Crews who spray, sow, survey and carry supplies over rough ground need a large hexacopter utility drone. It lifts one heavy payload, flies short trips from a field edge, and travels between sites in a van. One person must be able to make it ready, pack it away and change its batteries without tools. The packed aircraft stands upright on the van floor beside other gear.

The payload hangs below and brings its own mounting plate, so that the fixing pattern is given. It also takes power from the aircraft. The pilot flies by radio with satellite positioning, and the motors must stop when the radio signal is lost. Work goes on in light rain and dust, and landings on uneven ground are often hard.

The maker is a mid-sized builder of unmanned aircraft. It has its own machining, sheet and assembly shops, and the usual contract suppliers for plastics, rubber, castings, forgings, extrusions, composites, wire, springs, surface treatment and electronics.

| Target or limit | Value |
|---|---|
| Payload | 16 kg |
| Payload fixing | four M5 screws from below, on 240 x 136 mm |
| Free height under the payload fixing | at least 250 mm |
| Mass with batteries, without payload | at most 20 kg |
| Hover with full payload, 20% charge left | at least 6 min |
| Span over the turning rotors | at most 2,700 mm |
| Height | at most 650 mm |
| Packed, standing upright | within a circle of 1,250 mm |
| Supply to the payload | at least 500 W at battery voltage |
| Landing with full payload | 1.2 m/s, nothing left bent |
| Weather | light rain and dust |
| Volume | 2,000 a year |

---

**What six rotors must lift**

At the brief's limits the aircraft takes off at 20 + 16 = 36 kg, or 353 N. That is 59 N per rotor in hover. Gusts and climbs need a wide margin, so I size each arm for 160 N at full throttle: 6 x 160 / 353 = 2.7 times the weight.

That thrust sets the arm loads:

- At the fold, 485 mm inboard of the rotor: 160 x 0.485 = 78 N m.
- At the outer face of the hub clamps, 680 mm inboard: 160 x 0.680 = 109 N m.

**Rotor size, span and the packed circle**

| Choice | Option | Result at the brief's limits |
|---|---|---|
| Rotor | 24 in | hover power rises by 30/24; 5.2 min, fails |
| | **30 in** | 6.5 min; span 2,406 mm |
| | 34 in | with the same gap between discs, span 2,711 mm, fails |
| Packing | rigid arms | rotor axes alone lie on a 1,644 mm circle, fails |
| | fold down | the outer arm is 538 mm long; with the arm plane raised to 550 mm, 12 mm is left above the ground |
| | **fold sideways** | about 1,120 mm circle, height unchanged |
| Fold lock | side latch | the pivot's lugs take 78 N m / 0.05 m = 1.6 kN each, and 0.1 mm of play there is 1 mm at the rotor |
| | **screw collar** | wedges both halves together and takes up the play |
| Batteries | two 10 Ah packs | 5.4 min, fails |
| | **two 12 Ah packs** | 6.5 min |

The rotor axes stand 822 mm from the centre and from their neighbours. This leaves 60 mm between 762 mm discs. The blades fold on their own bolts, so that they can lie over the arm in the van.

**Motor and supply**

A 100 rpm/V outrunner drives each propeller directly. Propeller torque follows thrust:

| | Thrust | Torque | Motor gives |
|---|---|---|---|
| Hover at 36 kg | 59 N | 59/160 x 6.5 = 2.4 N m | 2.6 N m rated |
| Full throttle | 160 N | 6.5 N m at 3,900 rpm | 6.5 N m peak |

In hover the speed is 3,900 x √(59/160) = 2,370 rpm, so six shafts take 3.6 kW. At 90% efficiency and 44.4 V this is 89 A. 9.6 Ah of usable charge lasts 6.5 min.

Two 6901 bearings carry each shaft. A head on the shaft and a screw with a washer at its lower end carry the lift into the lower one.

The two 6-cell packs are in series. Each has its own anti-spark plug, and pulling either one isolates the aircraft. A board in the hub feeds six XT90 plugs, rated at 45 A and 90 A peak, against 70 A at full throttle. The payload has a 15 A lead; its 20 A fuse isn't in the model yet.

**An arm that breaks in the middle**

The inner arm is an extruded 6061 tube, 40 mm across four flats. The flats set its angle in the clamps, and thick pads behind them take M4 threads. As a plain 40 x 1.8 tube it sees 109,000 / 1,975 = 55 MPa. Two clamp pairs, 38 mm apart, hold it between two plates. Four root screws tie it to both plates, so that the moment doesn't rest on friction.

The outer tube is 35 x 1.5. At the sleeve's mouth it sees 160 x 418 / 1,268 = 53 MPa. Its rivets sit at mid-height, where thrust bends it least.

Between the tubes stand a fork and a sleeve of glass-filled nylon. The sleeve turns in the fork on a 6 mm pin, in bronze bushes. Each of the two carries half of a 50 x 4 thread and half of an 8 degree cone, and the collar screws over both. After about five turns it slides back along the tube, and the outer arm swings 115 degrees. A sprung hook on the next fork holds it there.

**Blades that hang on one bolt**

At 3,900 rpm each blade, of 70 g, pulls with about 1,950 N. Its root is solid, 6.6 mm thick and 24 mm across, round an 8.1 mm hole: 1,950 / (15.9 x 6.6) = 19 MPa. A bridge ties the tops of the two blade bolts, and its skirt stops the folded blades. Each end of an M5 bolt so takes half the pull: 975 / 14.2 = 69 MPa in shear.

Lift bends the blade hardest about 32 mm from its bolt: 80 N x 0.20 m / 95 mm³ = about 170 MPa before the centrifugal pull relieves it. That is more than damp nylon bears, so the blades are carbon fibre and epoxy, which bears it without any relief: a woven laminate takes about 600 MPa. A broken blade can strike the crew, so they need a full-speed spin test before any flight.

**Legs, tray and payload**

The struts lean outward by 19 degrees to a 510 mm track. They are 20 x 1.5 tubes of 7075. Elastic energy goes with the square of yield strength, so they absorb about three times what 6061 would before they bend for good. The payload's M5 nuts sit about 20 mm from the tray's own screws, so the tray barely bends under 16 kg: 39 N x 20 mm = 0.8 N m at each nut. Screw heads stand 2.2 mm below the tray and the straps 1.2 mm, so a 3 mm spacer is bonded under each nut, and the payload's plate clears both.

**How the pieces are made**

Six of most pieces per aircraft means 12,000 a year, which pays for moulds and dies. Flat metal and laminate pieces are cut from sheet and need no tool.

| Pieces | Material | Process | What it asks of the shape |
|---|---|---|---|
| Hub shell, forks, sleeves, collars, hooks, tees | PA6-GF30 | injection moulding; fits and collar thread cut after | draft, even walls, cored lumps |
| Blades | carbon fibre and epoxy | prepreg pressed in a heated mould; edges trimmed and hole drilled after | solid section, 0.8 mm trailing edge |
| Canopy | ASA | injection moulding | 5 degree skirt |
| Hub plates, tray, root clamps | 6061 | laser cutting; clamps drilled across after, the lower ones tapped | flat outlines |
| Deck, pack cover | phenolic laminate | routing | flat outlines |
| Inner tubes, pod clamps | 6061 | extrusion, then drilling or milling | constant section |
| Outer tubes; struts and skids | 6061; 7075 | sawn tube | straight, cross holes only |
| Controller cases and lids, leg sockets, tray brackets | A380 | die casting | draft |
| Motor bases, bells, bearing spacers, masts | 6061 | turning | round, seats in one chucking |
| Blade holders, bridges | 6061 | milling | two set-ups |
| Shafts, root sleeves; pivot pins | 303; 420 stainless | turning | bar sizes |
| Boots, grommets, bungs, seals, skid caps | EPDM | rubber moulding | squeeze or stretch fits |
| Lamp bases and lenses | PC | injection moulding | rounded inside corners |
| Gaskets, pack pad; label | foam; PET | die cutting | flat outlines |
| Distribution and lamp boards | FR4 | etching and soldering | flat outlines |

Stators, magnet yokes, speed controllers, packs, plugs, bearings, flight controller, receiver and satellite pucks are bought.

**Leads through a moving joint**

Two power leads and a signal lead run inside each arm. A rubber bung in the fork and a grommet in the pod grip them. Between the two they form a springy coil with 70 mm to spare, of which the fold takes 46 mm. No pull reaches a plug.

**Building and servicing**

The lower plate, lower clamps and legs go on first, so that the hub stands by itself. Board and flight controller follow, then the six finished arms drop in from above. Upper clamps, upper plate, masts, deck and canopy close the hub. Propellers, tray and packs come last.

Packs slide out to the rear once plugs, straps and pack cover are off. A pod comes off with three pinch screws and one drilled rivet, but its leads run in one piece to the hub, so the canopy and deck must come off too, and the plugs must be taken off the leads before they pass the bung.

**Check against the brief**

| Target | Verdict |
|---|---|
| Payload 16 kg | missed until the collars get a positive catch: a loose collar lets an arm fold in flight; the motors' 2.6 N m rated is only 8% above the 2.4 N m estimated for hover at 36 kg, so their torque and heat must be measured, and a larger motor fitted if they fall short; the fold joints with their catches and the carbon blades must then pass their proof tests |
| Payload fixing | met: four M5 nuts on 240 x 136 mm, with 3 mm spacers that keep the payload's plate clear of the straps and screw heads under the tray |
| Free height 250 mm | met: 279 mm under the payload's spacers, 272 mm under the payload plug at the tray's front edge |
| Mass 20 kg | to be weighed: 17.4 kg is a rough estimate, and the pieces' volumes point to 19 to 20 kg with the carbon blades, to which the collars' catches will add a little; past 20 kg, the pod clamps and motor bases must be lightened |
| Hover 6 min | 6.5 min calculated at 36 kg, with the payload drawing no power; to be tested. With 500 W drawn it is 9.6 Ah / 100 A = 0.096 h, or 5.8 min, a miss: the buyer must say whether that case counts, and if so the packs must grow |
| Span 2,700 mm | met: 2,406 mm |
| Height 650 mm | met: 590 mm |
| Packed circle 1,250 mm | met: about 1,120 mm over the lamps |
| Payload supply 500 W | met: 15 A x 39.6 V = 594 W with packs nearly empty |
| Landing at 1.2 m/s | to be tested; ½ x 36 x 1.2² = 26 J. What the legs absorb must be worked out first, also for one skid touching first on uneven ground |
| Rain and dust | to be tested; the pods have gaskets, but the hub's floor only sheds splashes, and the packs' balance plugs lie open and need caps |
| No tools to fold or change packs | met: collars, hooks, straps and plugs; whether one person can manage it all, lifting into the van included, is to be tried |
| Motors stop on signal loss | to be tested; each controller stops when its pulses cease, and the flight controller must be set to cease them. In flight that drops up to 36 kg, so the buyer must say whether it may land first |
| 2,000 a year | processes chosen for it |

Trade-offs I accept, and one weak spot that must change before release:

- The fold joint is soft. I expect the motor to rise 13 to 20 mm at full throttle, depending on how tight the collar is. A first joint must be proof-loaded.
- The collar has no positive catch in the model. Only its thread, its cone and an O-ring keep it shut. If it works loose in flight, the arm folds and up to 36 kg come down, so before release each collar must get a positive catch that holds it at whatever angle it comes tight, and opens by hand. Three things have to be worked out: how finely it steps, since the collar's 24 flutes alone would let it back off by up to 15 degrees; where it sits, with only 2 mm between fork and collar; and how it stays shut under the rotor's shaking.
- An arm folds across its neighbour, so the arms must be folded in turn.
- Aluminium tubes and plates take threads and rivets, but carbon would be lighter.

design.py (build123d, millimetres) builds the pieces and their assembly, and ends with product, the parts list, where each made piece names the folder of its shop programs. Its other words: bodies: what moves as one, the first standing still; joins: how the copies of a body hold; joints: a tree, each at 0 in the pose drawn; stops: copies that meet at the end of a range; cables: drawn only; order: each copy with the way it comes from, and how far; show: about six seconds of the product at work; carries: the load of its use; yearly: how many are made in a year; spec: the ratings, loads, sizes and flows of such a product; drives: what moves each axis; tools: tool points with their payload; balances: it walks, flies, swims or balances. Part 1 of 3:

FILE: design.py
"""Folding hexacopter, 1644 mm wheelbase, 16 kg payload: arms locked open, blades folded."""

import functools
import math

from build123d import *


# ---- Layout. Hub pieces are built about the hub's centre, joint pieces about the fold station, pod pieces about the
# ---- point where the rotor axis meets the tube axis; x runs outward along the arm.
ARMS = range(6)
ARM_STEP = 60
HUB_HEIGHT = 490
FOLD_R, ROTOR_R = 337, 822
BLADES_POINT = (114, 281, 250, 358, 68, 37)  # where each folded pair points
DRAFT, CAST_DRAFT = 1, 2
CLEAR = {2.2: 2.6, 3: 3.4, 4: 4.5, 5: 5.5}  # clearance holes
CLOSE = 4.2  # the close hole of an M4 that works in shear
PITCH = {3: 0.5, 4: 0.7, 5: 0.8}
LEAD_IN = 0.6  # chamfer at the mouth of a seat

# ---- Hub
HUB_R, HUB_FACE = 150, 31  # the face that each arm leaves by, and half its width
HUB_WAIST = (119, 55)
HUB_CORNER = 7
SHELL_BOTTOM, SHELL_TOP, SHELL_WALL, SHELL_FLOOR, SHELL_DRAFT, SHELL_EDGE = -28, 26, 3, 2.5, 1.5, 5
NOTCH_R, NOTCH_LEAN = 23, 3  # the mould parts along the notch's edge
SHELL_RIBS = (-36, -18, 0, 18, 36)
CHIN_RIB, CHIN_RIBS, CHIN_PITCH, CHIN_INSET = (3, 14, 2), 9, 9, 13.5  # under the nose and the tail
SPRUE_D, SPRUE_DRAFT = 4.4, 1.5  # its stub under the floor is clipped level with those ribs
PLATE, UPPER_INSET, LOWER_INSET, WELL_R = 2, 4.5, 7.5, 72
CLAMP_STATIONS, CLAMP_T, CLAMP_HALF, CLAMP_H, CLAMP_GAP, CLAMP_BOLT = (100, 138), 8, 30, 23.5, 0.5, 25.3
PLATE_TOP = CLAMP_H + PLATE
DECK_R, DECK_SCREW_R, DECK_SCREWS = 86, 79, (30, 150, 210, 330)
DECK_SLOT, DECK_SLOT_Y = (84, 14), 41
DECK_VENT, DECK_VENTS = (36, 5), ((52, -18), (52, -6), (52, 6), (52, 18), (0, 60), (0, -60))
PRESS_NUT = {3: (4.2, 6.3, 1.5), 5: (6.4, 8.7, 2)}  # shank, body, height
HEAD_HOLE, LEG_SPACER = 8.6, (4.3, 8, SHELL_FLOOR)  # an M4 head or the spacer passes the hole
BOOT_D, BOOT_L, BOOT_RIBS = 56, 12, 28
LABEL, LABEL_Z = (48, 38, 0.5), 3
GASKET_T, GASKET_FITTED = 3, 2
CANOPY_RIM, CANOPY_WALL, CANOPY_SKIRT = SHELL_TOP + GASKET_FITTED, 2.4, 5
WING_DOME, SHOULDER_DOME, SPINE_DOME = (60, 420), (74, 300), (83, 235)  # crown height, radius
CREASE_Z, CREASE_BLEND = 20, 7
CANOPY_FILLET = CANOPY_WALL / 2  # at the foot of each crease, and inside the skirt
SHOULDER_CREASE, SPINE_CREASE = (128, 352, 35), (83, 352, 30)  # half width at CREASE_Z, radius in plan, lean
CANOPY_SCREW_R, CANOPY_SEAT, CANOPY_WASHER = 129, 37.5, (3.2, 7, 0.5)

# ---- Electronics in the hub
BOARD_Z, BOARD_T, BOARD_FLAT, BOARD_HOLE = -8, 2, 60, 3.2
BOARD_TOP = BOARD_Z + BOARD_T
POST_R, POST_D, POSTS = 60, 7, (30, 90, 150, 270, 330)
INLET_R, INLET_ANGLE, INLET_PITCH, INLET_WIRE, INLET_HOLE = 47, 210, 18, 6, 34
AUX_R, AUX_PITCH, AUX_WIRE = 33, 5, 1.7
XT90, XT90_PITCH, XT90_PINS, XT90_HOLE = (21, 10.4), 10.9, 9.4, 3.8  # Amass XT90PW-F: width, height; pins behind the board's edge
XT90_PLUG_L, XT90_NOSE = 21, 9
XT30, XT30_PITCH, XT30_HOLE, XT30_Y = (10.2, 5.2), 5, 1.8, 41  # Amass XT30UPB-F
CONTROLLER, CONTROLLER_PAD = (56, 44, 18), 3
PORT, PORT_Z, PORT_PITCH, PORT_X = (8, 4, 4), 10, 12, 14  # JST GH ports: width, height, depth
POWER_MODULE, POWER_MODULE_AT = (50, 34, 14), (0, -6)
RECEIVER, RECEIVER_AT = (24, 40, 10), (-44, 0)
MAST_LEAD_HOLE, MAST_LEAD_D, GROMMET_GRIP = (66, 38), 10, 0.5
MAIN_LEAD, AUX_LEAD, ARM_LEAD, PHASE_LEAD, SIGNAL_LEAD, THIN_LEAD, COAX, LAMP_LEAD, LEAD_GRIP = 8.5, 4.5, 4.2, 3, 2.2, 2.6, 1.8, 1.4, 0.1
ANTENNA_AT, ANTENNA_DROP, ANTENNA_HEAD = (88, 18), 110, (5, 6, 11)  # a whip on each side; its head rests on a grommet: diameter, from, to

# ---- Arms
ARM_FLATS, ARM_ROUND, ARM_BLEND, ARM_WALL, ARM_START = 40, 43, 10, 1.8, 94  # inner tube: a round with four flats
ARM_PAD, ARM_PAD_W = 4.6, 7  # the wall behind each flat, which takes the M4 threads
TUBE_D, TUBE_BORE = 35, 32  # outer tube
SLACK, SLACK_R, SLACK_TURNS = (85, 385), 11.5, 3  # the leads are heat-set to a springy coil with 70 to spare, of which the fold takes 46
BUNG_HOLE, BUNG_LEADS = 24, ((6, 3.5, ARM_LEAD), (6, -3.5, ARM_LEAD), (-0.5, 0, SIGNAL_LEAD))  # y, z, diameter
SOCKET_START, SOCKET_END, SOCKET_WALL, SOCKET_PLAY = -72, -11.5, 3, 0.2
SOCKET_CORNER, SOCKET_GAP = 2, 1.5  # the radius round the socket's floor stops the tube this far off it
TOP_SCREWS, SIDE_SCREWS = (-63, -27), (-48, -21)
SHOULDER, SHOULDER_HOLE, SHOULDER_THREAD, SHOULDER_HEAD = 6, 6.1, 5, (9, 2.2)  # M4 shoulder screws, which seat on the tube and not on the nylon
FRAME_HALF, FRAME_H, FRAME_BACK, LUG_GAP, LUG_END, FAN_REACH = 8, 28, -30, 21.5, 36.5, -17
FRAME_POCKETS = ((1.2, 15, 16), (19.5, 25.2, 20), (21.8, 25.2, 29))  # from, to, depth, above and below the middle
POCKET_W, POCKET_CORNER, POCKET_FLOOR_R = 14, 1.6, 22.5
FORK_FILLET, RIB_FILLET = SOCKET_WALL / 3, SOCKET_WALL / 4  # at the roots of socket, lugs and tongue, which meet back to back; at the pockets' floor
LUG_ROOT = 12  # from here outward the socket stands on the bulkhead between the lugs
PIVOT_Y, FOLD_ANGLE, KNUCKLE_R, KNUCKLE_H = 29, 115, 7, 20.25
WEB_FOOT, WEB_POCKET, WEB_RIB = 6, (6, 9, 21.8), 3  # the knuckle's boxed web; pocket: width, from, to
PIVOT_D, PIVOT_PLAY, PIVOT_THREAD = 6, 0.03, 9.5
PIVOT_L = 2 * FRAME_H + 0.2
BUSH_GRIP, RUBBER_STRETCH = 0.03, 1.055
BUSH = (6.05, 8, 10, 12, 1)  # bore, outside, length, flange diameter, flange thickness
CABLE_WAY = 30
SLEEVE_D, SLEEVE_BACK, SLEEVE_START, SLEEVE_END, TUBE_SEAT, TONGUE_END = 40, -6.5, 9, 67, 11, 49
SLEEVE_RIVETS, RIVET_SINK, RIVET_FLUSH = (20, 42), 6.4, 0.3  # two countersunk rivets, in line with the pod's, set the rotor upright and hold the tube
CONE_START, CONE_ANGLE = 40, 8  # the collar's cone wedges tongue and sleeve together
THREAD_D, THREAD_ROOT, THREAD_PITCH, THREAD_START, THREAD_TURNS = 50, 46.4, 4, 12, 4  # trapezoidal, right-handed
THREAD_TIP, THREAD_TOOTH, THREAD_ANGLE, THREAD_PLAY = 1.5, 1.1, 30, 0.2
THREAD_RELIEF, RELIEF_D = (30, 36), THREAD_D + 0.2  # the collar's thread runs out into it on a 45 degree flank
RELIEF_FLANK = (RELIEF_D - THREAD_ROOT) / 2
COLLAR_D, COLLAR_NECK, COLLAR_TAIL_D, COLLAR_FLUTES, COLLAR_TRAVEL = 55, 50, 46, 24, 42
COLLAR_MOUTH, COLLAR_LEAD_IN, THREAD_SEAT = 10, 1.5, 0.22  # the mouth stays 2 off the fork, for wear, and the thread bears on its inner flanks
COLLAR_RING, COLLAR_GROOVE = (39.5, 1.5), (58.5, 2, 42.5)  # an O-ring, squeezed 17%, keeps the collar from working loose; groove: middle, width, diameter
HOOK_Y, HOOK_Z, HOOK_W, HOOK_T, HOOK_SADDLE, HOOK_RANGE = -38, 19.5, 14, 4, 48.8, (-6, 190)
HOOK_WEB, HOOK_DIP, HOOK_JAW = (10.5, 17), (-29, 10.5), (5.6, 3.4)  # jaw: thickness at the dip and over the saddle
HOOK_GRIP, HOOK_LIP, HOOK_FLARE = 0.3, 128, (7, 30)  # each jaw presses on the tube, reaches 38 degrees past its crown and flares: length, angle
HOOK_CORE = ((-12.7, 20.3), (-14, 20.3), (-25.5, 15), (-25.5, 13), (-19, 12), (-14.8, 6))  # a pocket in each side
EAR_Z, EAR_ROOT, WAVE_T = 15, (-9, 7.2), 0.5
MAST_D, MAST_L, MAST_FOOT = 11, 62, (16, 5)
MAST_BORE, MAST_WELL, MAST_SEAT, MAST_DOWEL, DOWEL, DOWEL_HOLE = 4.3, 7.5, 32, 5.7, (2, 6), 2.05  # a screw inside holds the mast, and a dowel clocks it
PUCK, PUCK_NECK = (49, 14), (16, 7)
PUCK_SCREW_Z = MAST_L - PUCK_NECK[1] / 2

# ---- Pod
POD_CLAMP_HALF, POD_RING_D, POD_BORE, POD_SLIT, TUBE_END = 42, 40, TUBE_D + 0.2, 2, 22
POD_FLANGE = (17, 21)
POD_LUG_BLEND = 5.5
POD_LUG_HALF, POD_LUG_Y, POD_LUG_Z, POD_SCREWS, POD_SCREW_Z = 26, 7, -33, (-17, 0, 17), -27
POD_SLOTS, POD_SLOT, POD_RIVETS, RIVET_HOLE, RIVET_GRIP = (-21, 19), (6, 20), (-9, 6), 3.2, 4.2
POD_BOLTS = [(x, y) for x in (-20, 20) for y in (-24, 24)]
POD_CABLE_X, POD_CABLE_HOLE = 28, 14
POD_LEADS = ((0, 3, ARM_LEAD), (0, -3, ARM_LEAD), (-4.2, 0, SIGNAL_LEAD), (4.2, 1.25, LAMP_LEAD), (4.2, -1.25, LAMP_LEAD))  # in the grommet: x, y, diameter
CASE_X, CASE_HALF, CASE_TOP, CASE_WALL, CASE_CORNER, CASE_CHIN = (-80, 40), 30.2, 38, 2.5, 6, 10
CASE_BOTTOM, CASE_BOSS_TOP, LID_UNDER, LID_TOP, LID_GASKET_T = POD_FLANGE[1], 30, 39, 42, 1.5
CASE_FLOOR = CASE_BOTTOM + CASE_WALL
LID_SCREWS, LID_THREAD = [(-74.5, y) for y in (-20, 20)], 7
ESC_X, ESC_Z, ESC_W, ESC_TAIL_W = (-62, -26, 19, 35), (27.5, 36), 35, 48  # its low tail, its body, and the nose that the leads hang from
PHASE_X, PHASE_YS, PHASE_SLOT, PHASE_DRAFT = -28.5, (-20, -14, -8), 5, 4
PHASE_SEAL, PHASE_SEAL_Z = (6.5, 1.8), LID_TOP - 1.5  # its flange: width, thickness
MOTOR_PLUG, MOTOR_PLUG_L, MOTOR_PLUG_AT = (19, 8), 15, (-34, 16, 31.7)
LAMP_PLUG, LAMP_PLUG_L, LAMP_PLUG_AT, LAMP_SHELF = (6, 4), 8, (20, 0, -12.6), -14.5
MOTOR_D, BAND, YOKE_WALL, YOKE_LIP, MAGNETS = 88.6, (47, 66), 1.5, (87, 2), 42
STATOR_D, STATOR_BORE, STATOR_Z, STATOR_SLOTS, AIR_GAP = 81, 46, (48, 68), 36, 0.4
BASE_FOOT, BASE_FLANGE, MOTOR_SCREW_R = (76, 43.5), (86, 45.5), 18
BEARING, BEARING_SEAT, BEARING_Z = (12, 24, 6), 23.99, (46, 65)  # 6901 in a K7 seat
BASE_TOP = BEARING_Z[1] + BEARING[2]
SHAFT_END, SHAFT_HEAD = 46.3, (16, 2.5)
BELL_RIM, BELL_TOP, BELL_CROWN_R, BELL_CEILING = 74, 78, 22, 72
VENTS, VENT_Z, VENT_H, VENT_CUTTER, VENT_DEPTH = 18, 68.8, 2.5, 12, 3.6
BELL_HOLE_R, BELL_HOLE_D = 28, 3
HOLDER_SCREWS = [(x, y) for x in (-9.5, 9.5) for y in (-7, 7)]
HOLDER_W, HOLDER_T, BLADE_BOLT = 24, 7, 31
HOLDER_TOP = BELL_TOP + HOLDER_T
ROOT_T, ROOT_WASHER, ROOT_SLEEVE_D, ROOT_PLAY = 6.6, (22, 0.5), 8, 0.3
ROOT_RING, ROOT_GROOVE = (15, 2.5), (3, 1.8)  # an O-ring in the holder, squeezed 16% by the blade's root, gives the pivot 0.4 N m; groove: width, depth
BLADE_Z = HOLDER_TOP + ROOT_PLAY + ROOT_T / 2
BRIDGE_Z = BLADE_Z + ROOT_T / 2 + ROOT_WASHER[1]
BRIDGE_T, BRIDGE_SKIRT, BRIDGE_GROOVE = 5, 4, (44, 3, 1, 7)  # groove: length, width, depth, offset
BLADE_FOLD, CAMBER = 92.5, 0.06
# 30 inch blade: distance from the bolt, leading edge, trailing edge, pitch angle, thickness, squareness
BLADE_ROWS = [(0, 11.5, -11.5, 0, 6.4, 1), (8, 11.5, -11.5, 0, 6.4, 1), (16, 11.5, -11.5, 0, 6.4, 1), (32, 14.5, -14, 6, 5.8, 0.6), (50, 20, -21, 14, 5, 0.2),
              (70, 25, -28, 18, 4.6, 0), (101, 27, -36, 18, 4.4, 0), (125, 26, -34, 17, 4.3, 0), (150, 24, -30, 16, 4.1, 0), (212, 19.5, -24, 13.5, 3.5, 0),
              (260, 16.5, -21, 12, 3, 0), (300, 14, -19, 11, 2.6, 0), (325, 11, -17, 10, 2.3, 0), (340, 6.5, -15, 10, 2, 0), (347, 1.5, -13, 10, 1.7, 0), (350, -4, -11, 10, 1.4, 0)]
LAMP_D, LAMP_SPIGOT, LAMP_FLANGE, LAMP_LIP, LAMP_FRONT, LENS_WALL = 40, 7, 2, (34.4, 5), 53, 1.6
LAMP_BOARD_X, LAMP_BOARD_D, LAMP_SCREW_Z, LAMP_PEG_X, LAMP_TAB = 46, 29, 10.5, 38.5, (10, 16, -34)  # tab: length, width, lower edge
LAMP_BOARD_T, LAMP_BOARD_HOLE, LAMP_PAD = 1.6, 2.4, 1.2
LAMP_WIRE_HOLE, LAMP_SEAL_D, LAMP_PILOT, LENS_WASHER = 5, 5.6, 1.9, (2.2, 5, 0.3)
LENS_SEAT = LAMP_FRONT - 2.3
LAMP_SEAT = POD_CLAMP_HALF + LAMP_FLANGE
LENS_BORE, LENS_LEAD_IN, LENS_EDGE = LAMP_D - 2 * LENS_WALL, (1.4, 18), 0.3  # the lead-in, length and angle, opens wider than the O-ring, and its edges are rounded
LAMP_RING, LAMP_GROOVE = (34, 1.5), 2.1  # an O-ring, squeezed 20%, between a shoulder of the base and a step of the lens
LAMP_SHOULDER = LAMP_SEAT + LENS_LEAD_IN[0]  # it holds the O-ring beyond the lead-in

# ---- Landing gear and tray. Leg fittings are built with z along the strut.
LEG_LEAN, LEG_Y, SKID_X = 19, 68, 255
STRUT_D, STRUT_BORE, SKID_D, SKID_BORE, SKID_L = 20, 17, 18, 15, 500
STRUT_SEAT, STRUT_HOLE = 20.2, 3.2  # with room for the anodising
CAP_D, CAP_L, CAP_END = 30, 62, 5
LEG_DROP = HUB_HEIGHT + SHELL_BOTTOM - CAP_D / 2
LEG_L = LEG_DROP / math.cos(math.radians(LEG_LEAN))
LEG_TOP_X = SKID_X - LEG_DROP * math.tan(math.radians(LEG_LEAN))
LEG_SOCKET_L, LEG_FLANGE_T, FITTING_D, STRUT_TOP, LEG_SOCKET_BOLT = 50, 6, 26, 9, 34
FITTING_WEB, FITTING_FLATS, FLAT_PAST = (7, 9), 24.6, 4.5  # the flats seat the cross bolt and its nut
LEG_SCREWS = [(-17, 0), (-5, -18), (-5, 18)]
TEE_L, TEE_H, TEE_D, STRUT_FOOT, TEE_BOLT = 40, 44, 25, 12, 30
TRAY_Z, TRAY_T, TRAY, TRAY_WING = -205, 2.5, (208, 192), (298, 162)
TRAY_SLOT, TRAY_SLOTS = (4, 26), [(s * x, y) for s in (-1, 1) for x in (50, 59, 68, 77, 86) for y in (-22, 22)]
PAYLOAD_NUTS = [(s * 120, e * LEG_Y) for s in (-1, 1) for e in (-1, 1)]  # four M5 for the payload, beside the brackets and clear of the packs
PAYLOAD_SPACER = (5.5, 12, 3)  # keeps the payload's plate off the straps and screw heads: bore, outside, length
BRACKET_DOWN = (SHELL_BOTTOM - TRAY_Z) / math.cos(math.radians(LEG_LEAN))
BRACKET_X = LEG_TOP_X + (SHELL_BOTTOM - TRAY_Z) * math.tan(math.radians(LEG_LEAN))
BRACKET_L, BRACKET_BOLT, BRACKET_SCREWS = 26, 17, [(-23, -7), (-23, 7)]
PACK, PACK_EDGE, PACK_NOSE, PACK_COVER = (142, 96, 52), 8, 38, (176, 88)
PACK_PAD = (276, 84, 2)  # keeps the pouches off the tray
PACK_Z = TRAY_Z + PACK_PAD[2]
BALANCE_PLUG, BALANCE_AT, BALANCE_LEAD = (38, 6, 8), (67, -52, -174), 4
STRAP_X, STRAP_W, STRAP_T = 36, 20, 1.2
MAIN_PLUG, MAIN_NOSE, MAIN_PITCH, MAIN_PLUG_AT = (28, 40, 19), 12, 18, (59, -76)  # a QS12 anti-spark pair for each pack
AUX_PLUG, AUX_PLUG_AT, AUX_PLUG_LEAN = (13, 46), (-112, -104, -172), 20

BASE = (Align.CENTER, Align.CENTER, Align.MIN)
HANGING = (Align.CENTER, Align.CENTER, Align.MAX)


def polar(r, angle, aside=0):
    """The point r out along a direction, and aside to its left."""
    c, s = math.cos(math.radians(angle)), math.sin(math.radians(angle))
    return (r * c - aside * s, r * s + aside * c)


def slope(degrees):
    return math.tan(math.radians(degrees))


CLAMP_BOLTS = [polar(r, ARM_STEP * k, s * CLAMP_BOLT) for k in ARMS for r in CLAMP_STATIONS for s in (-1, 1)]
ROOT_SCREWS = [polar(r, ARM_STEP * k) for k in ARMS for r in CLAMP_STATIONS]  # through each plate and clamp into the tube
CANOPY_SCREWS = [polar(CANOPY_SCREW_R, ARM_STEP * k) for k in ARMS]
DECK_HOLES = [polar(DECK_SCREW_R, a) for a in DECK_SCREWS]
POST_SPOTS = [polar(POST_R, a) for a in POSTS]
WIRE_HOLES = [(polar(r, angle, s * pitch / 2), d) for s in (1, -1) for r, angle, pitch, d in (
    (INLET_R, INLET_ANGLE, INLET_PITCH, INLET_WIRE), (AUX_R, INLET_ANGLE, AUX_PITCH, AUX_WIRE), (XT30_Y, 90, XT30_PITCH, XT30_HOLE),
    *[(BOARD_FLAT - XT90_PINS, ARM_STEP * k, XT90_PITCH, XT90_HOLE) for k in ARMS])]
INLET_CENTRE = INLET_R - 4
INLET = polar(INLET_CENTRE, INLET_ANGLE)
MAST_LEAD_HOLES = [(s * MAST_LEAD_HOLE[0], MAST_LEAD_HOLE[1]) for s in (1, -1)]
ANTENNAS = [(s * ANTENNA_AT[0], ANTENNA_AT[1]) for s in (1, -1)]
LEGS = [(side, end) for side in (1, -1) for end in (-1, 1)]
LEG_HOLES = [(side * (LEG_TOP_X + x), end * LEG_Y + y) for side, end in LEGS for x, y in LEG_SCREWS]
TRAY_HOLES = [(side * (BRACKET_X + x), end * LEG_Y + y) for side, end in LEGS for x, y in BRACKET_SCREWS]
STRAP_SLOT, STRAP_SLOTS = (STRAP_W + 6, 4), [(s * STRAP_X, e * (PACK[1] + STRAP_T) / 2) for s in (-1, 1) for e in (-1, 1)]
MOTOR_SCREWS = [polar(MOTOR_SCREW_R, 45 + 90 * i) for i in range(4)]
NOSE_Y = polar(HUB_R, ARM_STEP, HUB_FACE)[1]
STRUT_L = round(LEG_L - STRUT_TOP - STRUT_FOOT, 1)
STRUT_HOLES = [down - STRUT_TOP for down in (LEG_SOCKET_BOLT, BRACKET_DOWN - BRACKET_BOLT, LEG_L - TEE_BOLT)]
BULKHEAD = LUG_END * slope(0.6) - FRAME_HALF  # the fork's face behind the sleeve
INNER_TUBE_L = FOLD_R + SOCKET_END - SOCKET_GAP - ARM_START
OUTER_TUBE_L = ROTOR_R + TUBE_END - FOLD_R - TUBE_SEAT
TUBE_RIVETS = [x - TUBE_SEAT for x in SLEEVE_RIVETS] + [OUTER_TUBE_L - TUBE_END + POD_RIVETS[0]]
BRIDGE_STOP = BLADE_BOLT - BLADE_ROWS[0][1] / math.sin(math.radians(BLADE_FOLD)) - HOLDER_W / 2 * slope(BLADE_FOLD - 90)
LEVEL = Plane.XY.rotated((0, LEG_LEAN, 0))  # the horizontal, seen from a leg fitting


# ---------------------------------------------------------------- Shared sketches and cutters

def hub_outline(inset=0):
    quarter = [(HUB_R, HUB_FACE), HUB_WAIST, polar(HUB_R, ARM_STEP, -HUB_FACE), polar(HUB_R, ARM_STEP, HUB_FACE)]
    half = quarter + [(-x, y) for x, y in reversed(quarter)]
    with BuildSketch() as outline:
        Polygon(*half, *[(x, -y) for x, y in reversed(half)], align=None)
        if inset:
            offset(amount=-inset, kind=Kind.INTERSECTION)
        fillet(outline.vertices(), HUB_CORNER)
    return outline.sketch


def arm_section(grow=0):
    """The inner tube's outline, grown all round."""
    with BuildSketch() as section:
        Circle(ARM_ROUND / 2 + grow)
        Rectangle(ARM_FLATS + 2 * grow, ARM_FLATS + 2 * grow, mode=Mode.INTERSECT)
        fillet(section.vertices(), ARM_BLEND + grow)
    return section.sketch


def inner_tube_section():
    with BuildSketch() as section:
        add(arm_section())
        add(arm_section(-ARM_WALL), mode=Mode.SUBTRACT)
        with PolarLocations(ARM_FLATS / 2 - ARM_PAD, 4):
            RectangleRounded(ARM_PAD, ARM_PAD_W, 1.2, align=(Align.MIN, Align.CENTER))
    return section.sketch


def notch_section():
    """The U in the shell's wall that an arm drops into."""
    y, z = polar(NOTCH_R, -NOTCH_LEAN)
    flare = y + (SHELL_TOP + 1 - z) * slope(NOTCH_LEAN)
    with BuildSketch() as section:
        with BuildLine():
            ThreePointArc((-y, z), (0, -NOTCH_R), (y, z))
            Polyline((y, z), (flare, SHELL_TOP + 1), (-flare, SHELL_TOP + 1), (-y, z))
        make_face()
    return section.sketch


def turned(points, about=Axis.Z):
    """A solid of revolution from (radius, station) points; a third number is the fillet at that corner."""
    corners = [(r, x) if about == Axis.Z else (x, r) for r, x, *_ in points]
    with BuildPart() as solid:
        with BuildSketch(Plane.XZ if about == Axis.Z else Plane.XY) as section:
            with BuildLine():
                Polyline(*corners, close=True)
            make_face()
            for corner, (_, _, *radius) in zip(corners, points):
                if radius:
                    fillet(section.vertices().sort_by_distance((*corner, 0))[0], *radius)
        revolve(axis=about)
    return solid.part


def tapped_hole(d, depth):
    """A blind thread from z = 0 downward, with its tap drill three pitches deeper."""
    r, floor = (d - PITCH[d]) / 2, -depth - 3 * PITCH[d]
    return turned([(0, 0), (d / 2, 0), (d / 2, -depth), (r, -depth), (r, floor), (0, floor - r * slope(31))])


def grommet(hole, wall, leads):
    """It fills a hole in a wall that begins at z = 0, and grips each lead, (x, y, diameter), so that no pull reaches a solder joint or a plug."""
    r, lip = (hole + GROMMET_GRIP) / 2, 1.5
    with BuildPart() as part:
        add(turned([(0, -lip), (hole / 2 + lip, -lip), (hole / 2 + lip, 0), (r, 0), (r, wall), (hole / 2 + lip, wall), (hole / 2, wall + lip), (0, wall + lip)]))
        for x, y, d in leads:
            with Locations((x, y)):
                Hole((d - LEAD_GRIP) / 2)
    return part.part


# ---------------------------------------------------------------- Hub

def shell_skin(wall=0):
    """The shell's outer body, or with a wall the room inside it."""
    with BuildPart() as skin:
        top = Plane.XY.offset(SHELL_TOP) * hub_outline(wall)
        extrude(-top.face(), amount=SHELL_TOP - SHELL_BOTTOM - (SHELL_FLOOR if wall else 0), taper=SHELL_DRAFT)
        fillet(skin.faces().sort_by(Axis.Z)[0].edges(), SHELL_EDGE - (SHELL_FLOOR if wall else 0))
    return skin.part


@functools.cache
def make_hub_shell():
    floor = SHELL_BOTTOM + SHELL_FLOOR
    with BuildPart() as shell:
        add(shell_skin())
        add(shell_skin(SHELL_WALL), mode=Mode.SUBTRACT)
        for k in ARMS:
            extrude(Rot(0, 0, ARM_STEP * k) * (Plane.YZ.offset(HUB_R - 8) * notch_section()), amount=10, mode=Mode.SUBTRACT)
        with BuildSketch(Plane.XY.offset(floor)):  # ribs behind the nose and tail walls
            with Locations(*[(x, s * (NOSE_Y - 4.6)) for x in SHELL_RIBS for s in (-1, 1)]):
                Rectangle(2.2, 5)
        extrude(amount=42, taper=0.5)
        with BuildSketch(-Plane.XY.offset(SHELL_BOTTOM)):
            with GridLocations(CHIN_PITCH, 2 * (NOSE_Y - CHIN_INSET), CHIN_RIBS, 2):
                SlotOverall(CHIN_RIB[1], CHIN_RIB[0], rotation=90)
        extrude(amount=CHIN_RIB[2], taper=10)
        with BuildSketch(-Plane.XY.offset(SHELL_BOTTOM)):
            Circle(SPRUE_D / 2)
        extrude(amount=CHIN_RIB[2], taper=SPRUE_DRAFT)
        with BuildSketch(Plane.XY.offset(floor)):  # posts for the distribution board
            with Locations(*POST_SPOTS):
                Circle(POST_D / 2)
        extrude(amount=BOARD_Z - floor, taper=DRAFT)
        with Locations(*[(x, y, BOARD_Z) for x, y in POST_SPOTS]):
            Cone(1.1, 1.27, BOARD_Z - floor - 0.5, align=HANGING, mode=Mode.SUBTRACT)
        with BuildSketch(Plane.XY.offset(SHELL_BOTTOM)):
            with Locations(*CLAMP_BOLTS, *ROOT_SCREWS, *LEG_HOLES):  # heads and spacers bear on the plate, not on the nylon
                Circle(HEAD_HOLE / 2)
            with Locations(INLET):
                Circle(INLET_HOLE / 2)
            with Locations(*MAST_LEAD_HOLES, *ANTENNAS):
                Circle(MAST_LEAD_D / 2)
        extrude(amount=SHELL_FLOOR, mode=Mode.SUBTRACT)
    return shell.part


def make_lower_plate():
    with BuildPart() as plate:
        with BuildSketch():
            add(hub_outline(LOWER_INSET))
            with Locations(*CLAMP_BOLTS, *LEG_HOLES):
                Circle(CLEAR[4] / 2, mode=Mode.SUBTRACT)
            with Locations(*ROOT_SCREWS):
                Circle(CLOSE / 2, mode=Mode.SUBTRACT)
            with Locations(*POST_SPOTS):
                Circle(POST_D / 2 + 0.5, mode=Mode.SUBTRACT)
            with Locations(INLET):
                Circle(INLET_HOLE / 2, mode=Mode.SUBTRACT)
            with Locations(*MAST_LEAD_HOLES, *ANTENNAS):
                Circle(MAST_LEAD_D / 2, mode=Mode.SUBTRACT)
        extrude(amount=PLATE)
    return plate.part


def make_upper_plate():
    with BuildPart() as plate:
        with BuildSketch():
            add(hub_outline(UPPER_INSET))
            with BuildSketch(mode=Mode.SUBTRACT) as well:
                RegularPolygon(WELL_R, 12, major_radius=False, rotation=15)
                fillet(well.vertices(), 10)
            with Locations(*CLAMP_BOLTS):
                Circle(CLEAR[4] / 2, mode=Mode.SUBTRACT)
            with Locations(*ROOT_SCREWS):
                Circle(CLOSE / 2, mode=Mode.SUBTRACT)
            with Locations(*CANOPY_SCREWS, *DECK_HOLES):
                Circle(PRESS_NUT[3][0] / 2, mode=Mode.SUBTRACT)
            with Locations(*LEG_HOLES):  # the leg screws are reached through these
                Circle(HEAD_HOLE / 2, mode=Mode.SUBTRACT)
        extrude(amount=PLATE)
    return plate.part


def make_deck():
    with BuildPart() as deck:
        with BuildSketch() as outline:
            RegularPolygon(DECK_R, 12, major_radius=False, rotation=15)
            fillet(outline.vertices(), 10)
            with Locations((0, DECK_SLOT_Y), (0, -DECK_SLOT_Y)):
                SlotOverall(*DECK_SLOT, mode=Mode.SUBTRACT)
            with Locations(*DECK_VENTS):
                SlotOverall(*DECK_VENT, mode=Mode.SUBTRACT)
            with Locations(*DECK_HOLES):
                Circle(CLEAR[3] / 2, mode=Mode.SUBTRACT)
        extrude(amount=PLATE)
    return deck.part


def root_clamp_outline():
    """Half a root clamp, with the tube's axis at the origin and its back at +y."""
    with BuildSketch() as outline:
        with Locations((0, CLAMP_GAP)):
            Rectangle(2 * CLAMP_HALF, CLAMP_H - CLAMP_GAP, align=(Align.CENTER, Align.MIN))
        fillet(outline.vertices(), 1)
        add(arm_section(), mode=Mode.SUBTRACT)
    return outline.sketch


def root_clamp(bolt_hole):
    with BuildPart() as clamp:
        extrude(root_clamp_outline(), amount=CLAMP_T)
        with BuildSketch(Plane.XZ):
            with Locations((-CLAMP_BOLT, CLAMP_T / 2), (CLAMP_BOLT, CLAMP_T / 2)):
                Circle(bolt_hole / 2)
            with Locations((0, CLAMP_T / 2)):
                Circle(CLOSE / 2)
        extrude(amount=-CLAMP_H, mode=Mode.SUBTRACT)
    return clamp.part


def make_upper_clamp():
    return root_clamp(CLEAR[4])


def make_lower_clamp():  # tapped M4 right through
    return root_clamp(4)


def make_boot():
    with BuildPart() as boot:
        add(turned([(0, 0), (BOOT_D / 2, 0), (BOOT_D / 2 - 0.6, BOOT_L - 3), (BOOT_D / 2 - 3, BOOT_L), (0, BOOT_L)], Axis.X))
        with BuildSketch(Plane.YZ.offset(2)):
            with PolarLocations(BOOT_D / 2, BOOT_RIBS):
                Circle(1.2)
        extrude(amount=BOOT_L, mode=Mode.SUBTRACT)
        with BuildSketch(Plane.YZ):  # the plug that fills the shell's notch
            add(notch_section())
            with Locations((0, SHELL_TOP)):
                Rectangle(BOOT_D, 4, align=(Align.CENTER, Align.MIN), mode=Mode.SUBTRACT)
        extrude(amount=-SHELL_WALL)
        extrude(Plane.YZ * arm_section(ARM_FLATS / 2 * (1 / RUBBER_STRETCH - 1)), amount=BOOT_L, both=True, mode=Mode.SUBTRACT)
    return boot.part


def make_gasket():
    with BuildPart() as gasket:
        with BuildSketch():
            add(hub_outline(0.2))
            add(hub_outline(0.2 + SHELL_WALL + 0.2), mode=Mode.SUBTRACT)
        extrude(amount=GASKET_T)
    return gasket.part


def make_label():
    with BuildPart() as label:
        with BuildSketch():
            RectangleRounded(*LABEL[:2], 2)
        extrude(amount=LABEL[2])
    return label.part


def canopy_layer(dome, crease, wall):
    """One of the canopy's three crowns: a dome, cut to a band with sloping flanks and blended edges."""
    top, radius = dome
    with BuildPart() as layer:
        with Locations((0, 0, top - radius)):
            Sphere(radius - wall, rotation=(90, 0, -90))
        with Locations((0, 0, CREASE_Z - 14)):
            Box(2 * HUB_R + 20, 2 * HUB_R + 4, 100, align=BASE, mode=Mode.INTERSECT)
        if crease:
            half, plan, lean = crease
            foot = plan + 20 * slope(lean) - wall / math.cos(math.radians(lean))
            for side in (-1, 1):
                with Locations(Pos(side * (half - plan), 0, CREASE_Z - 20) * Rot(0, 0, 90 + side * 90)):
                    Cone(foot, foot - 100 * slope(lean), 100, align=BASE, mode=Mode.INTERSECT)
            crown = layer.faces().filter_by(GeomType.SPHERE)[0].edges()
            flanks = [e for f in layer.faces().filter_by(GeomType.CONE) for e in f.edges()]
            fillet([e for e in crown if e in flanks], CREASE_BLEND - wall)
    return layer.part


@functools.cache
def canopy_skin(wall=0, foot=CANOPY_RIM):
    """The canopy's outer body, or with a wall the room inside it."""
    with BuildPart() as skin:
        add(canopy_layer(WING_DOME, None, wall))
        for dome, crease in ((SHOULDER_DOME, SHOULDER_CREASE), (SPINE_DOME, SPINE_CREASE)):
            add(canopy_layer(dome, crease, wall))
            fillet(skin.edges(Select.NEW), CANOPY_FILLET + wall)
        extrude(Plane.XY.offset(foot) * hub_outline(wall), amount=60, taper=CANOPY_SKIRT, mode=Mode.INTERSECT)
        if wall == CANOPY_WALL:
            fillet(skin.edges(Select.NEW), CANOPY_FILLET)
    return skin.part


@functools.cache
def make_canopy():
    with BuildPart() as canopy:
        add(canopy_skin())
        add(canopy_skin(CANOPY_WALL), mode=Mode.SUBTRACT)
        with BuildPart() as bosses:  # screw wells that stand on the upper plate
            with Locations(*[(x, y, PLATE_TOP) for x, y in CANOPY_SCREWS]):
                add(turned([(0, 0), (3.6, 0), (3.8, CANOPY_SEAT - PLATE_TOP - 3), (5.5, CANOPY_SEAT - PLATE_TOP - 2), (5.8, 30), (0, 30)]))
            add(canopy_skin(CANOPY_WALL / 2, PLATE_TOP), mode=Mode.INTERSECT)
        with Locations(*[(x, y, CANOPY_SEAT) for x, y in CANOPY_SCREWS]):
            Cone(3.6, 4, 20, align=BASE, mode=Mode.SUBTRACT)
            Cone(CLEAR[3] / 2 + 0.2, CLEAR[3] / 2, CANOPY_SEAT - PLATE_TOP, align=HANGING, mode=Mode.SUBTRACT)
    return canopy.part


# ---------------------------------------------------------------- Arms and fold joints

def make_inner_tube():  # from its hub end; tapped M4 for the fork's screws and the root screws
    fold = FOLD_R - ARM_START
    with BuildPart() as tube:
        extrude(Plane.YZ * inner_tube_section(), amount=INNER_TUBE_L)
        with Locations(*[(fold + x, 0, 0) for x in TOP_SCREWS]):
            Cylinder(2, ARM_FLATS, align=BASE, mode=Mode.SUBTRACT)
        with Locations(*[(fold + x, 0, 0) for x in SIDE_SCREWS]):
            Cylinder(2, 2 * ARM_FLATS, rotation=(90, 0, 0), mode=Mode.SUBTRACT)
        with Locations(*[(r - ARM_START, 0, 0) for r in CLAMP_STATIONS]):
            Cylinder(2, 2 * ARM_FLATS, mode=Mode.SUBTRACT)
    return tube.part


def make_outer_tube():
    with BuildPart() as tube:
        with BuildSketch(Plane.YZ):
            Circle(TUBE_D / 2)
            Circle(TUBE_BORE / 2, mode=Mode.SUBTRACT)
        extrude(amount=OUTER_TUBE_L)
        with BuildSketch(Plane.XZ):  # the sleeve's rivets and the pod's lie in one line
            with Locations(*[(x, 0) for x in TUBE_RIVETS]):
                Circle(RIVET_HOLE / 2)
        extrude(amount=TUBE_D, mode=Mode.SUBTRACT)
    return tube.part


def thread_arcs(foot, crest, tip, first, span, turns):
    """Arcs of the collar's helix about x, from radius foot to crest, over span degrees from the angle first (0 is +y); one for each of turns."""
    flank = tip / 2 + (crest - foot) * slope(THREAD_ANGLE / 2)
    with BuildPart() as arc:
        with BuildLine() as path:
            Helix(THREAD_PITCH, THREAD_PITCH * span / 360, crest)
        with BuildSketch(Plane.XZ):
            Polygon((foot, -flank), (crest, -tip / 2), (crest, tip / 2), (foot, flank), align=None)
        sweep(path=path.line, is_frenet=True)
    return [Plane((THREAD_START + THREAD_PITCH * (n + first / 360), 0, 0), x_dir=(0, *polar(1, first)), z_dir=(1, 0, 0)) * arc.part for n in turns]


def sleeve_side():
    """The sector that the sleeve fills beside the tongue."""
    with BuildSketch() as sector:
        Polygon((0, 0), polar(40, -80), (40, -40), (40, 40), polar(40, 80), align=None)
    return sector.sketch


def cable_way():
    return turned([(0, SOCKET_END - 1), (BUNG_HOLE / 2 + 0.2, SOCKET_END - 1), (BUNG_HOLE / 2 - 0.2, 0), (0, 0)], Axis.X)


def frame_pockets():
    """The fork's frame is cored from its back, z = 0, down to the tongue's wall."""
    with BuildPart() as pockets:
        for low, high, depth in FRAME_POCKETS:
            with BuildSketch():
                with Locations(((SOCKET_END + FRAME_HALF) / 2, (low + high) / 2)):
                    RectangleRounded(POCKET_W, high - low, POCKET_CORNER)
            extrude(amount=depth, taper=DRAFT)
        with Locations((0, 0, -FRAME_BACK)):
            Cylinder(POCKET_FLOOR_R, 2 * POCKET_W, rotation=(0, 90, 180), mode=Mode.SUBTRACT)
        fillet(pockets.edges(Select.NEW).filter_by(lambda e: e.center().Y < EAR_Z), RIB_FILLET)
        mirror(about=Plane.XZ)
    return pockets.part


def socket_on(face):
    """The outside of the fork's socket, with its fillet onto a face."""
    with BuildPart() as socket:
        extrude(Plane.YZ.offset(SOCKET_END) * arm_section(SOCKET_WALL + FORK_FILLET + 0.5), amount=2, both=True)
        split(bisect_by=face)
        extrude(Plane.YZ.offset(SOCKET_START) * arm_section(SOCKET_WALL), amount=SOCKET_END + 1 - SOCKET_START)
        fillet(socket.edges(Select.NEW), FORK_FILLET)
        split(bisect_by=Plane.YZ.offset(SOCKET_END + 1), keep=Keep.BOTTOM)
    return socket.part


def socket_bore(grow, taper=0):
    """The room for the inner tube in the fork."""
    with BuildPart() as bore:
        extrude(Plane.YZ.offset(SOCKET_START) * arm_section(grow), amount=SOCKET_END - SOCKET_START, taper=taper)
        fillet(bore.faces().sort_by(Axis.X)[-1].edges(), SOCKET_CORNER)
    return bore.part


def on_cone(x):
    """(radius, station) of the locking cone."""
    return (THREAD_ROOT / 2 - (x - CONE_START) * slope(CONE_ANGLE), x)


@functools.cache
def fork_moulding():
    """The fixed half of the fold joint: socket, ribbed lugs, two ears for the hook and a half-round tongue."""
    nest, gap = SLEEVE_D / 2 + 0.05, LUG_GAP - 0.2
    with BuildPart() as fork:
        with BuildSketch() as plan:
            Polygon((SOCKET_END, FRAME_BACK), (FRAME_HALF, FRAME_BACK), (FRAME_HALF, LUG_END), (FAN_REACH, LUG_END), (FAN_REACH, 21), (SOCKET_END, 10), align=None)
            fillet(plan.vertices().group_by(Axis.Y)[-1], 5)
            fillet(plan.vertices().group_by(Axis.Y)[0], 2)
        extrude(amount=FRAME_H, taper=DRAFT)
        with BuildSketch(Plane.XY.offset(FRAME_H)) as fan:  # pockets between the lug's ribs
            Polygon((SOCKET_END + 2.6, 2), (FRAME_HALF - 2.6, 2), (FRAME_HALF - 2.6, LUG_END - 2.6), (FAN_REACH + 2.6, LUG_END - 2.6), (FAN_REACH + 2.6, 22), (SOCKET_END + 2.6, 11), align=None)
            with Locations((0, PIVOT_Y)):
                Circle(5.6, mode=Mode.SUBTRACT)
                for angle, rib in ((0, 6), (90, 11.2), (180, 2), (215, 2), (255, 2)):
                    Rectangle(40, rib, rotation=angle, align=(Align.MIN, Align.CENTER), mode=Mode.SUBTRACT)
        extrude(amount=-3, mode=Mode.SUBTRACT)
        mirror(about=Plane.XY)
        with BuildSketch(Plane.XZ):  # the room between the lugs, on both sides of the bulkhead
            with Locations((BULKHEAD, 0)):
                RectangleRounded(40, 2 * gap, FORK_FILLET, align=(Align.MIN, Align.CENTER))
            with Locations((SOCKET_END - 0.6, 0)):
                RectangleRounded(40, 2 * gap, FORK_FILLET, align=(Align.MAX, Align.CENTER))
        extrude(amount=-LUG_END - 1, taper=-0.6, mode=Mode.SUBTRACT)
        with BuildSketch(Plane.XZ):  # lead-in for the knuckle
            Polygon((FRAME_HALF - 2, gap - 1), (FRAME_HALF - 2, 1 - gap), (FRAME_HALF + 1, -gap - 2), (FRAME_HALF + 1, gap + 2), align=None)
        extrude(amount=LUG_END + 1, dir=(0, 1, 0), taper=-0.6, mode=Mode.SUBTRACT)
        with Locations(*[Pos(0, PIVOT_Y, 0) * Rot(turn, 0, 0) for turn in (0, 180)]):  # cored for the pivot's drill
            Cone(2.2, 2.7, FRAME_H, align=BASE, mode=Mode.SUBTRACT)
        with BuildPart():  # the socket, on the frame's two drafted faces and on the bulkhead
            add(socket_on(Plane((SOCKET_END, 0, 0), z_dir=(1, 0, -slope(DRAFT)))))
            split(bisect_by=Plane.XY)
            split(bisect_by=Plane.XZ.offset(-LUG_ROOT))
            mirror(about=Plane.XY)
            with BuildPart():
                add(socket_on(Plane((SOCKET_END - 0.6, 0, 0), z_dir=(1, -slope(0.6), 0))))
                split(bisect_by=Plane.XZ.offset(-LUG_ROOT), keep=Keep.BOTTOM)
        with BuildSketch(Plane.YZ.offset(SOCKET_END + 1)):  # tongue, with half of the collar's thread
            Circle(THREAD_ROOT / 2)
            split(bisect_by=Plane.YZ, keep=Keep.BOTTOM)
        extrude(amount=TONGUE_END - SOCKET_END - 1)
        fillet(fork.edges(Select.NEW).filter_by(GeomType.ELLIPSE).group_by(Axis.X)[-1], FORK_FILLET)
        with Locations(Pos(0, FRAME_BACK, 0) * Rot(-90, 0, 0)):
            add(frame_pockets(), mode=Mode.SUBTRACT)
        add(thread_arcs(THREAD_ROOT / 2 - 0.5, THREAD_D / 2 - THREAD_PLAY, THREAD_TOOTH, 100, 160, range(THREAD_TURNS)))
        add(turned([(0, BULKHEAD), (nest, BULKHEAD, FORK_FILLET), (nest, TONGUE_END - LEAD_IN), (nest + LEAD_IN, TONGUE_END), on_cone(TONGUE_END), on_cone(CONE_START - 4),
                    (THREAD_D / 2, TONGUE_END + 1), (0, TONGUE_END + 1)], Axis.X), mode=Mode.SUBTRACT)
        for low, high in ((EAR_Z, HOOK_Z), (WAVE_T - HOOK_Z, -EAR_Z)):  # ears for the hook, with room for the wave washer under the lower one
            with BuildSketch(Plane.XY.offset(low)):
                with Locations((0, HOOK_Y)):
                    Circle(HOOK_W / 2)
                    Polygon((HOOK_W / 2, 0), *[(x, FRAME_BACK - HOOK_Y + 1) for x in reversed(EAR_ROOT)], (-HOOK_W / 2, 0), align=None)
            extrude(amount=high - low)
        with Locations((sum(TOP_SCREWS) / 2, 0, ARM_FLATS / 2 + SOCKET_WALL)):  # blind boss for a nozzle lead
            Cone(7, 6.5, 1.5, align=BASE)
        add(socket_bore(-0.1, 0.6), mode=Mode.SUBTRACT)
        extrude(Plane.YZ.offset(SOCKET_START) * arm_section(SOCKET_PLAY / 2 + LEAD_IN), amount=1, taper=45, mode=Mode.SUBTRACT)
        add(cable_way(), mode=Mode.SUBTRACT)
    return fork.part


def make_fork():
    with BuildPart() as fork:
        add(fork_moulding())
        add(socket_bore(SOCKET_PLAY / 2), mode=Mode.SUBTRACT)
        with Locations((0, PIVOT_Y)):
            Cylinder((PIVOT_D + PIVOT_PLAY) / 2, 3 * FRAME_H, mode=Mode.SUBTRACT)
        with Locations((0, HOOK_Y)):
            Cylinder(CLOSE / 2, 2 * FRAME_H, mode=Mode.SUBTRACT)
        with Locations(*[(x, 0, 0) for x in TOP_SCREWS]):
            Cylinder(SHOULDER_HOLE / 2, FRAME_H, align=BASE, mode=Mode.SUBTRACT)
        with Locations((TOP_SCREWS[0] + MAST_DOWEL, 0)):
            Cylinder(DOWEL_HOLE / 2, FRAME_H, align=BASE, mode=Mode.SUBTRACT)
        with Locations(*[(x, 0, 0) for x in SIDE_SCREWS]):
            Cylinder(SHOULDER_HOLE / 2, 2 * (ARM_FLATS / 2 + SOCKET_WALL), rotation=(90, 0, 0), mode=Mode.SUBTRACT)
    return fork.part


def make_bung():  # shuts the inner tube against water and takes the fold's pull off the hub's plugs
    return grommet(BUNG_HOLE, BULKHEAD - SOCKET_END, [(-z, y, d) for y, z, d in BUNG_LEADS])


def sleeve_core():
    """The moulded bore, (radius, station), from behind the knuckle to the mouth."""
    bore = TUBE_D / 2 - 0.1
    return [(CABLE_WAY / 2 + 0.2, -KNUCKLE_R - 1), (CABLE_WAY / 2 + 0.5, TUBE_SEAT), (bore - 0.6, TUBE_SEAT), (bore, SLEEVE_END - 0.7), (bore + 0.7, SLEEVE_END)]

@functools.cache
def sleeve_moulding():
    """The swinging half of the fold joint: tube socket, half of the collar's thread and cone, and a knuckle on a boxed web."""
    r, (width, near, far) = SLEEVE_D / 2, WEB_POCKET
    with BuildPart() as sleeve:
        with BuildSketch():
            with Locations((0, PIVOT_Y)):
                Circle(KNUCKLE_R)
                Rectangle(2 * KNUCKLE_R, PIVOT_Y - WEB_FOOT, align=(Align.CENTER, Align.MAX))
        extrude(amount=KNUCKLE_H, taper=0.6)
        with BuildSketch(Plane.XY.offset(KNUCKLE_H)):
            with Locations((0, (near + far) / 2)):
                RectangleRounded(width, far - near, 1.5)
        extrude(amount=WEB_RIB / 2 - KNUCKLE_H, taper=0.6, mode=Mode.SUBTRACT)
        mirror(about=Plane.XY)
        add(turned([(0, SLEEVE_START), (r, SLEEVE_START), (r, SLEEVE_END - 1.5), (r - 1.5, SLEEVE_END), (0, SLEEVE_END)], Axis.X))
        with BuildPart():  # the half shell that reaches back under the knuckle
            add(turned([(0, SLEEVE_BACK), (r - 1.2, SLEEVE_BACK), (r - 0.2, SLEEVE_BACK + 1), (r - 0.2, SLEEVE_START), (0, SLEEVE_START)], Axis.X))
            extrude(Plane.YZ * sleeve_side(), amount=20, both=True, mode=Mode.INTERSECT)
        with BuildPart():  # a pad under this half of the thread, and this half of the cone
            pad_end = THREAD_START + THREAD_TURNS * THREAD_PITCH + 3
            add(turned([(r - 1, SLEEVE_START + 0.5), (r + 2, SLEEVE_START + 1), (r + 2, pad_end), (r - 1, pad_end + 1)], Axis.X))
            add(turned([(r - 1, CONE_START + 1), on_cone(CONE_START + 2), on_cone(TONGUE_END - 1), (r - 1, TONGUE_END)], Axis.X))
            extrude(Plane.YZ * sleeve_side(), amount=TONGUE_END + 1, mode=Mode.INTERSECT)
        add(thread_arcs(r + 1.5, THREAD_D / 2 - THREAD_PLAY, THREAD_TOOTH, -75, 150, range(1, THREAD_TURNS + 1)))
        add(turned([(0, -KNUCKLE_R - 1), *sleeve_core(), (0, SLEEVE_END)], Axis.X), mode=Mode.SUBTRACT)
        with Locations(*[Pos(0, PIVOT_Y, 0) * Rot(turn, 0, 0) for turn in (0, 180)]):  # cored for the bushes' drill, with their lead-in
            add(turned([(0, 0), (3.3, 0), (3.6, KNUCKLE_H - 0.9), (4.5, KNUCKLE_H), (0, KNUCKLE_H)]), mode=Mode.SUBTRACT)
    return sleeve.part


def make_sleeve():
    with BuildPart() as sleeve:
        add(sleeve_moulding())
        with Locations((0, PIVOT_Y)):
            Cylinder((BUSH[1] - BUSH_GRIP) / 2, 2 * KNUCKLE_H, mode=Mode.SUBTRACT)
        with BuildSketch(Plane.YZ.offset(TUBE_SEAT)):  # the play is the bond line
            Circle((TUBE_D + SOCKET_PLAY) / 2)
        extrude(amount=SLEEVE_END - TUBE_SEAT, mode=Mode.SUBTRACT)
        with Locations(*[Plane.XZ.offset(SLEEVE_D / 2) * Pos(x, 0) for x in SLEEVE_RIVETS]):
            CounterSinkHole(RIVET_HOLE / 2, RIVET_SINK / 2, 5, 90)
    return sleeve.part


def make_pivot_pin():  # a screw seats on each end, so that the lugs aren't pinched
    with BuildPart() as pin:
        Cylinder(PIVOT_D / 2, PIVOT_L)
        chamfer(pin.edges().filter_by(GeomType.CIRCLE), 0.3)
        with Locations(*[Rot(turn, 0, 0) * Pos(0, 0, PIVOT_L / 2) for turn in (0, 180)]):
            add(tapped_hole(4, PIVOT_THREAD), mode=Mode.SUBTRACT)
    return pin.part


@functools.cache
def collar_moulding():
    outer, bore, tail = COLLAR_D / 2, THREAD_ROOT / 2, SLEEVE_D / 2 + 0.2
    with BuildPart() as collar:
        add(turned([(bore + 0.5, COLLAR_MOUTH + COLLAR_LEAD_IN), (bore + 0.5 + COLLAR_LEAD_IN, COLLAR_MOUTH), (outer + 0.3, COLLAR_MOUTH), (outer - 0.2, COLLAR_NECK),
                    (COLLAR_TAIL_D / 2 + 0.8, COLLAR_NECK + 9), (COLLAR_TAIL_D / 2, SLEEVE_END), (tail, SLEEVE_END), (tail + 0.15, COLLAR_NECK + 6),
                    on_cone(TONGUE_END + 2), on_cone(CONE_START - 1)], Axis.X))
        with BuildSketch(Plane.YZ.offset(COLLAR_MOUTH + 2)):  # grip flutes
            with PolarLocations(outer + 1.3, COLLAR_FLUTES):
                Circle(1.8)
        extrude(amount=COLLAR_NECK - COLLAR_MOUTH + 2, taper=-0.6, mode=Mode.SUBTRACT)
    return collar.part


@functools.cache
def make_collar():
    (near, far), (middle, width, groove_d) = THREAD_RELIEF, COLLAR_GROOVE
    with BuildPart() as collar:
        add(collar_moulding())
        add(turned([(0, near), (THREAD_ROOT / 2, near), (RELIEF_D / 2, near + RELIEF_FLANK), (RELIEF_D / 2, far), (0, far)], Axis.X), mode=Mode.SUBTRACT)
        for turn in thread_arcs(THREAD_ROOT / 2 - 0.5, THREAD_D / 2, THREAD_TIP, 90, 360, range(-2, THREAD_TURNS + 1)):
            add(Pos(THREAD_SEAT, 0, 0) * turn, mode=Mode.SUBTRACT)
        with Locations((middle, 0, 0)):
            Cylinder(groove_d / 2, width, rotation=(0, 90, 0), mode=Mode.SUBTRACT)
    return collar.part


def hook_outline():
    """The hook from the side, about its pivot: two pads, a web, and two jaws that spring over the neighbour's folded tube."""
    def jaw(angle, out=0):
        x, z = polar(TUBE_D / 2 - HOOK_GRIP + out, angle)
        return (x - HOOK_SADDLE, z)

    (back, throat), (dip_x, dip_z), (dip_t, saddle_t) = HOOK_WEB, HOOK_DIP, HOOK_JAW
    lip, flare = jaw(HOOK_LIP), polar(*HOOK_FLARE)
    tip, heel = (lip[0] - flare[0], lip[1] + flare[1]), jaw(HOOK_LIP - 8, saddle_t - 0.4)
    shoulder, dip, corner = (-back - 2, HOOK_Z + HOOK_T), (dip_x, dip_z + dip_t), (-throat, dip_z - 1)
    with BuildSketch() as outline:
        with BuildLine():
            Polyline((-throat, 0), (-back, 0), (-back, HOOK_Z), (HOOK_W, HOOK_Z), (HOOK_W, HOOK_Z + HOOK_T), shoulder, dip, jaw(55, saddle_t + 0.6))
            ThreePointArc(jaw(55, saddle_t + 0.6), jaw(90, saddle_t), heel)
            Polyline(heel, (tip[0] + 0.8, tip[1] + 2.4), tip, lip)
            ThreePointArc(lip, jaw(90), jaw(45))
            Polyline(jaw(45), HOOK_DIP, corner, (-throat, 0))
        make_face()
        for point, radius in ((corner, 7), (dip, 10), (shoulder, 5), (lip, 2), (HOOK_DIP, 5), ((-back, HOOK_Z), 1)):
            fillet(outline.vertices().sort_by_distance((*point, 0))[0], radius)
        mirror(about=Plane.XZ)
    return outline.sketch


@functools.cache
def hook_moulding():
    outline = hook_outline()
    tip = outline.bounding_box().min.X
    with BuildPart() as hook:
        extrude(Plane.XZ * outline, amount=HOOK_W / 2, dir=(0, -1, 0), taper=0.6)
        with BuildSketch(Plane.XZ.offset(HOOK_W / 2)):
            Polygon(*HOOK_CORE, *[(x, -z) for x, z in reversed(HOOK_CORE)], align=None)
        extrude(amount=HOOK_W / 2 - 1.5, dir=(0, 1, 0), taper=DRAFT, mode=Mode.SUBTRACT)
        mirror(about=Plane.XZ)
        with BuildSketch():
            with Locations(((tip + 0.5 + HOOK_W / 2) / 2, 0)):
                SlotOverall(HOOK_W / 2 - tip - 0.5, HOOK_W + 0.4)
        extrude(amount=FRAME_H, both=True, mode=Mode.INTERSECT)
    return hook.part


def make_hook():
    with BuildPart() as hook:
        add(hook_moulding())
        Hole(CLOSE / 2)
    return hook.part


def mast_profile():
    """(radius, height) from the spigot that stands on the arm's tube to the top."""
    (foot_d, foot_h), r = MAST_FOOT, MAST_D / 2
    return [(SHOULDER / 2 - 0.3, -SOCKET_WALL), (SHOULDER / 2, 0.3 - SOCKET_WALL), (SHOULDER / 2, 0), (foot_d / 2, 0), (foot_d / 2, foot_h - 2), (r, foot_h),
            (r, MAST_L - LEAD_IN), (r - LEAD_IN, MAST_L)]


def make_mast():
    with BuildPart() as mast:
        add(turned([(MAST_BORE / 2, -SOCKET_WALL), *mast_profile(), (MAST_WELL / 2, MAST_L), (MAST_WELL / 2, MAST_SEAT), (MAST_BORE / 2, MAST_SEAT)]))
        with Locations((MAST_DOWEL, 0)):
            Cylinder(DOWEL_HOLE / 2, DOWEL[1] - SOCKET_WALL + 0.2, align=BASE, mode=Mode.SUBTRACT)
        with Locations((0, 0, PUCK_SCREW_Z)):  # tapped M3
            Cylinder(1.5, 2 * MAST_D, rotation=(90, 0, 0), mode=Mode.SUBTRACT)
    return mast.part


def make_puck():  # satellite receiver and compass; a cross screw through its neck fixes its heading
    r, h, (neck, neck_h) = PUCK[0] / 2, PUCK[1], PUCK_NECK
    with BuildPart() as puck:
        with BuildSketch(Plane.XZ) as section:
            with BuildLine():
                Polyline((0, h), (0, 0), (r - 6, 0), (r, 4), (r, h - 4))
                TangentArc((0, h), (r, h - 4), tangent=(1, 0))
            make_face()
            fillet(section.vertices().group_by(Axis.X)[-1], 2.5)
        revolve()
        with BuildSketch():
            RectangleRounded(neck, neck, 5)
            Circle(MAST_D / 2 + 0.05, mode=Mode.SUBTRACT)
        extrude(amount=-neck_h)
        with Locations((0, 0, -neck_h / 2)):
            Cylinder(1.55, 2 * neck, rotation=(90, 0, 0), mode=Mode.SUBTRACT)
    return puck.part


# ---------------------------------------------------------------- Pods

def pod_clamp_section():
    """The extrusion: a ring for the 35 mm tube, a keel below it and a flange above."""
    with BuildSketch() as section:
        Circle(POD_RING_D / 2)
        with Locations((0, POD_FLANGE[1])):
            Rectangle(2 * CASE_HALF - 1, POD_FLANGE[1] - POD_FLANGE[0], align=(Align.CENTER, Align.MAX))
        with Locations((0, POD_LUG_Z)):
            Rectangle(2 * POD_LUG_Y, -POD_LUG_Z, align=(Align.CENTER, Align.MIN))
        fillet(section.vertices().filter_by(lambda v: abs(math.hypot(v.X, v.Y) - POD_RING_D / 2) < 0.01 and abs(v.Y) > 1), 1.5)
        fillet(section.vertices().filter_by(lambda v: abs(v.X) > CASE_HALF - 1 or v.Y < POD_LUG_Z + 1), 1)
        Circle(POD_BORE / 2, mode=Mode.SUBTRACT)
    return section.sketch
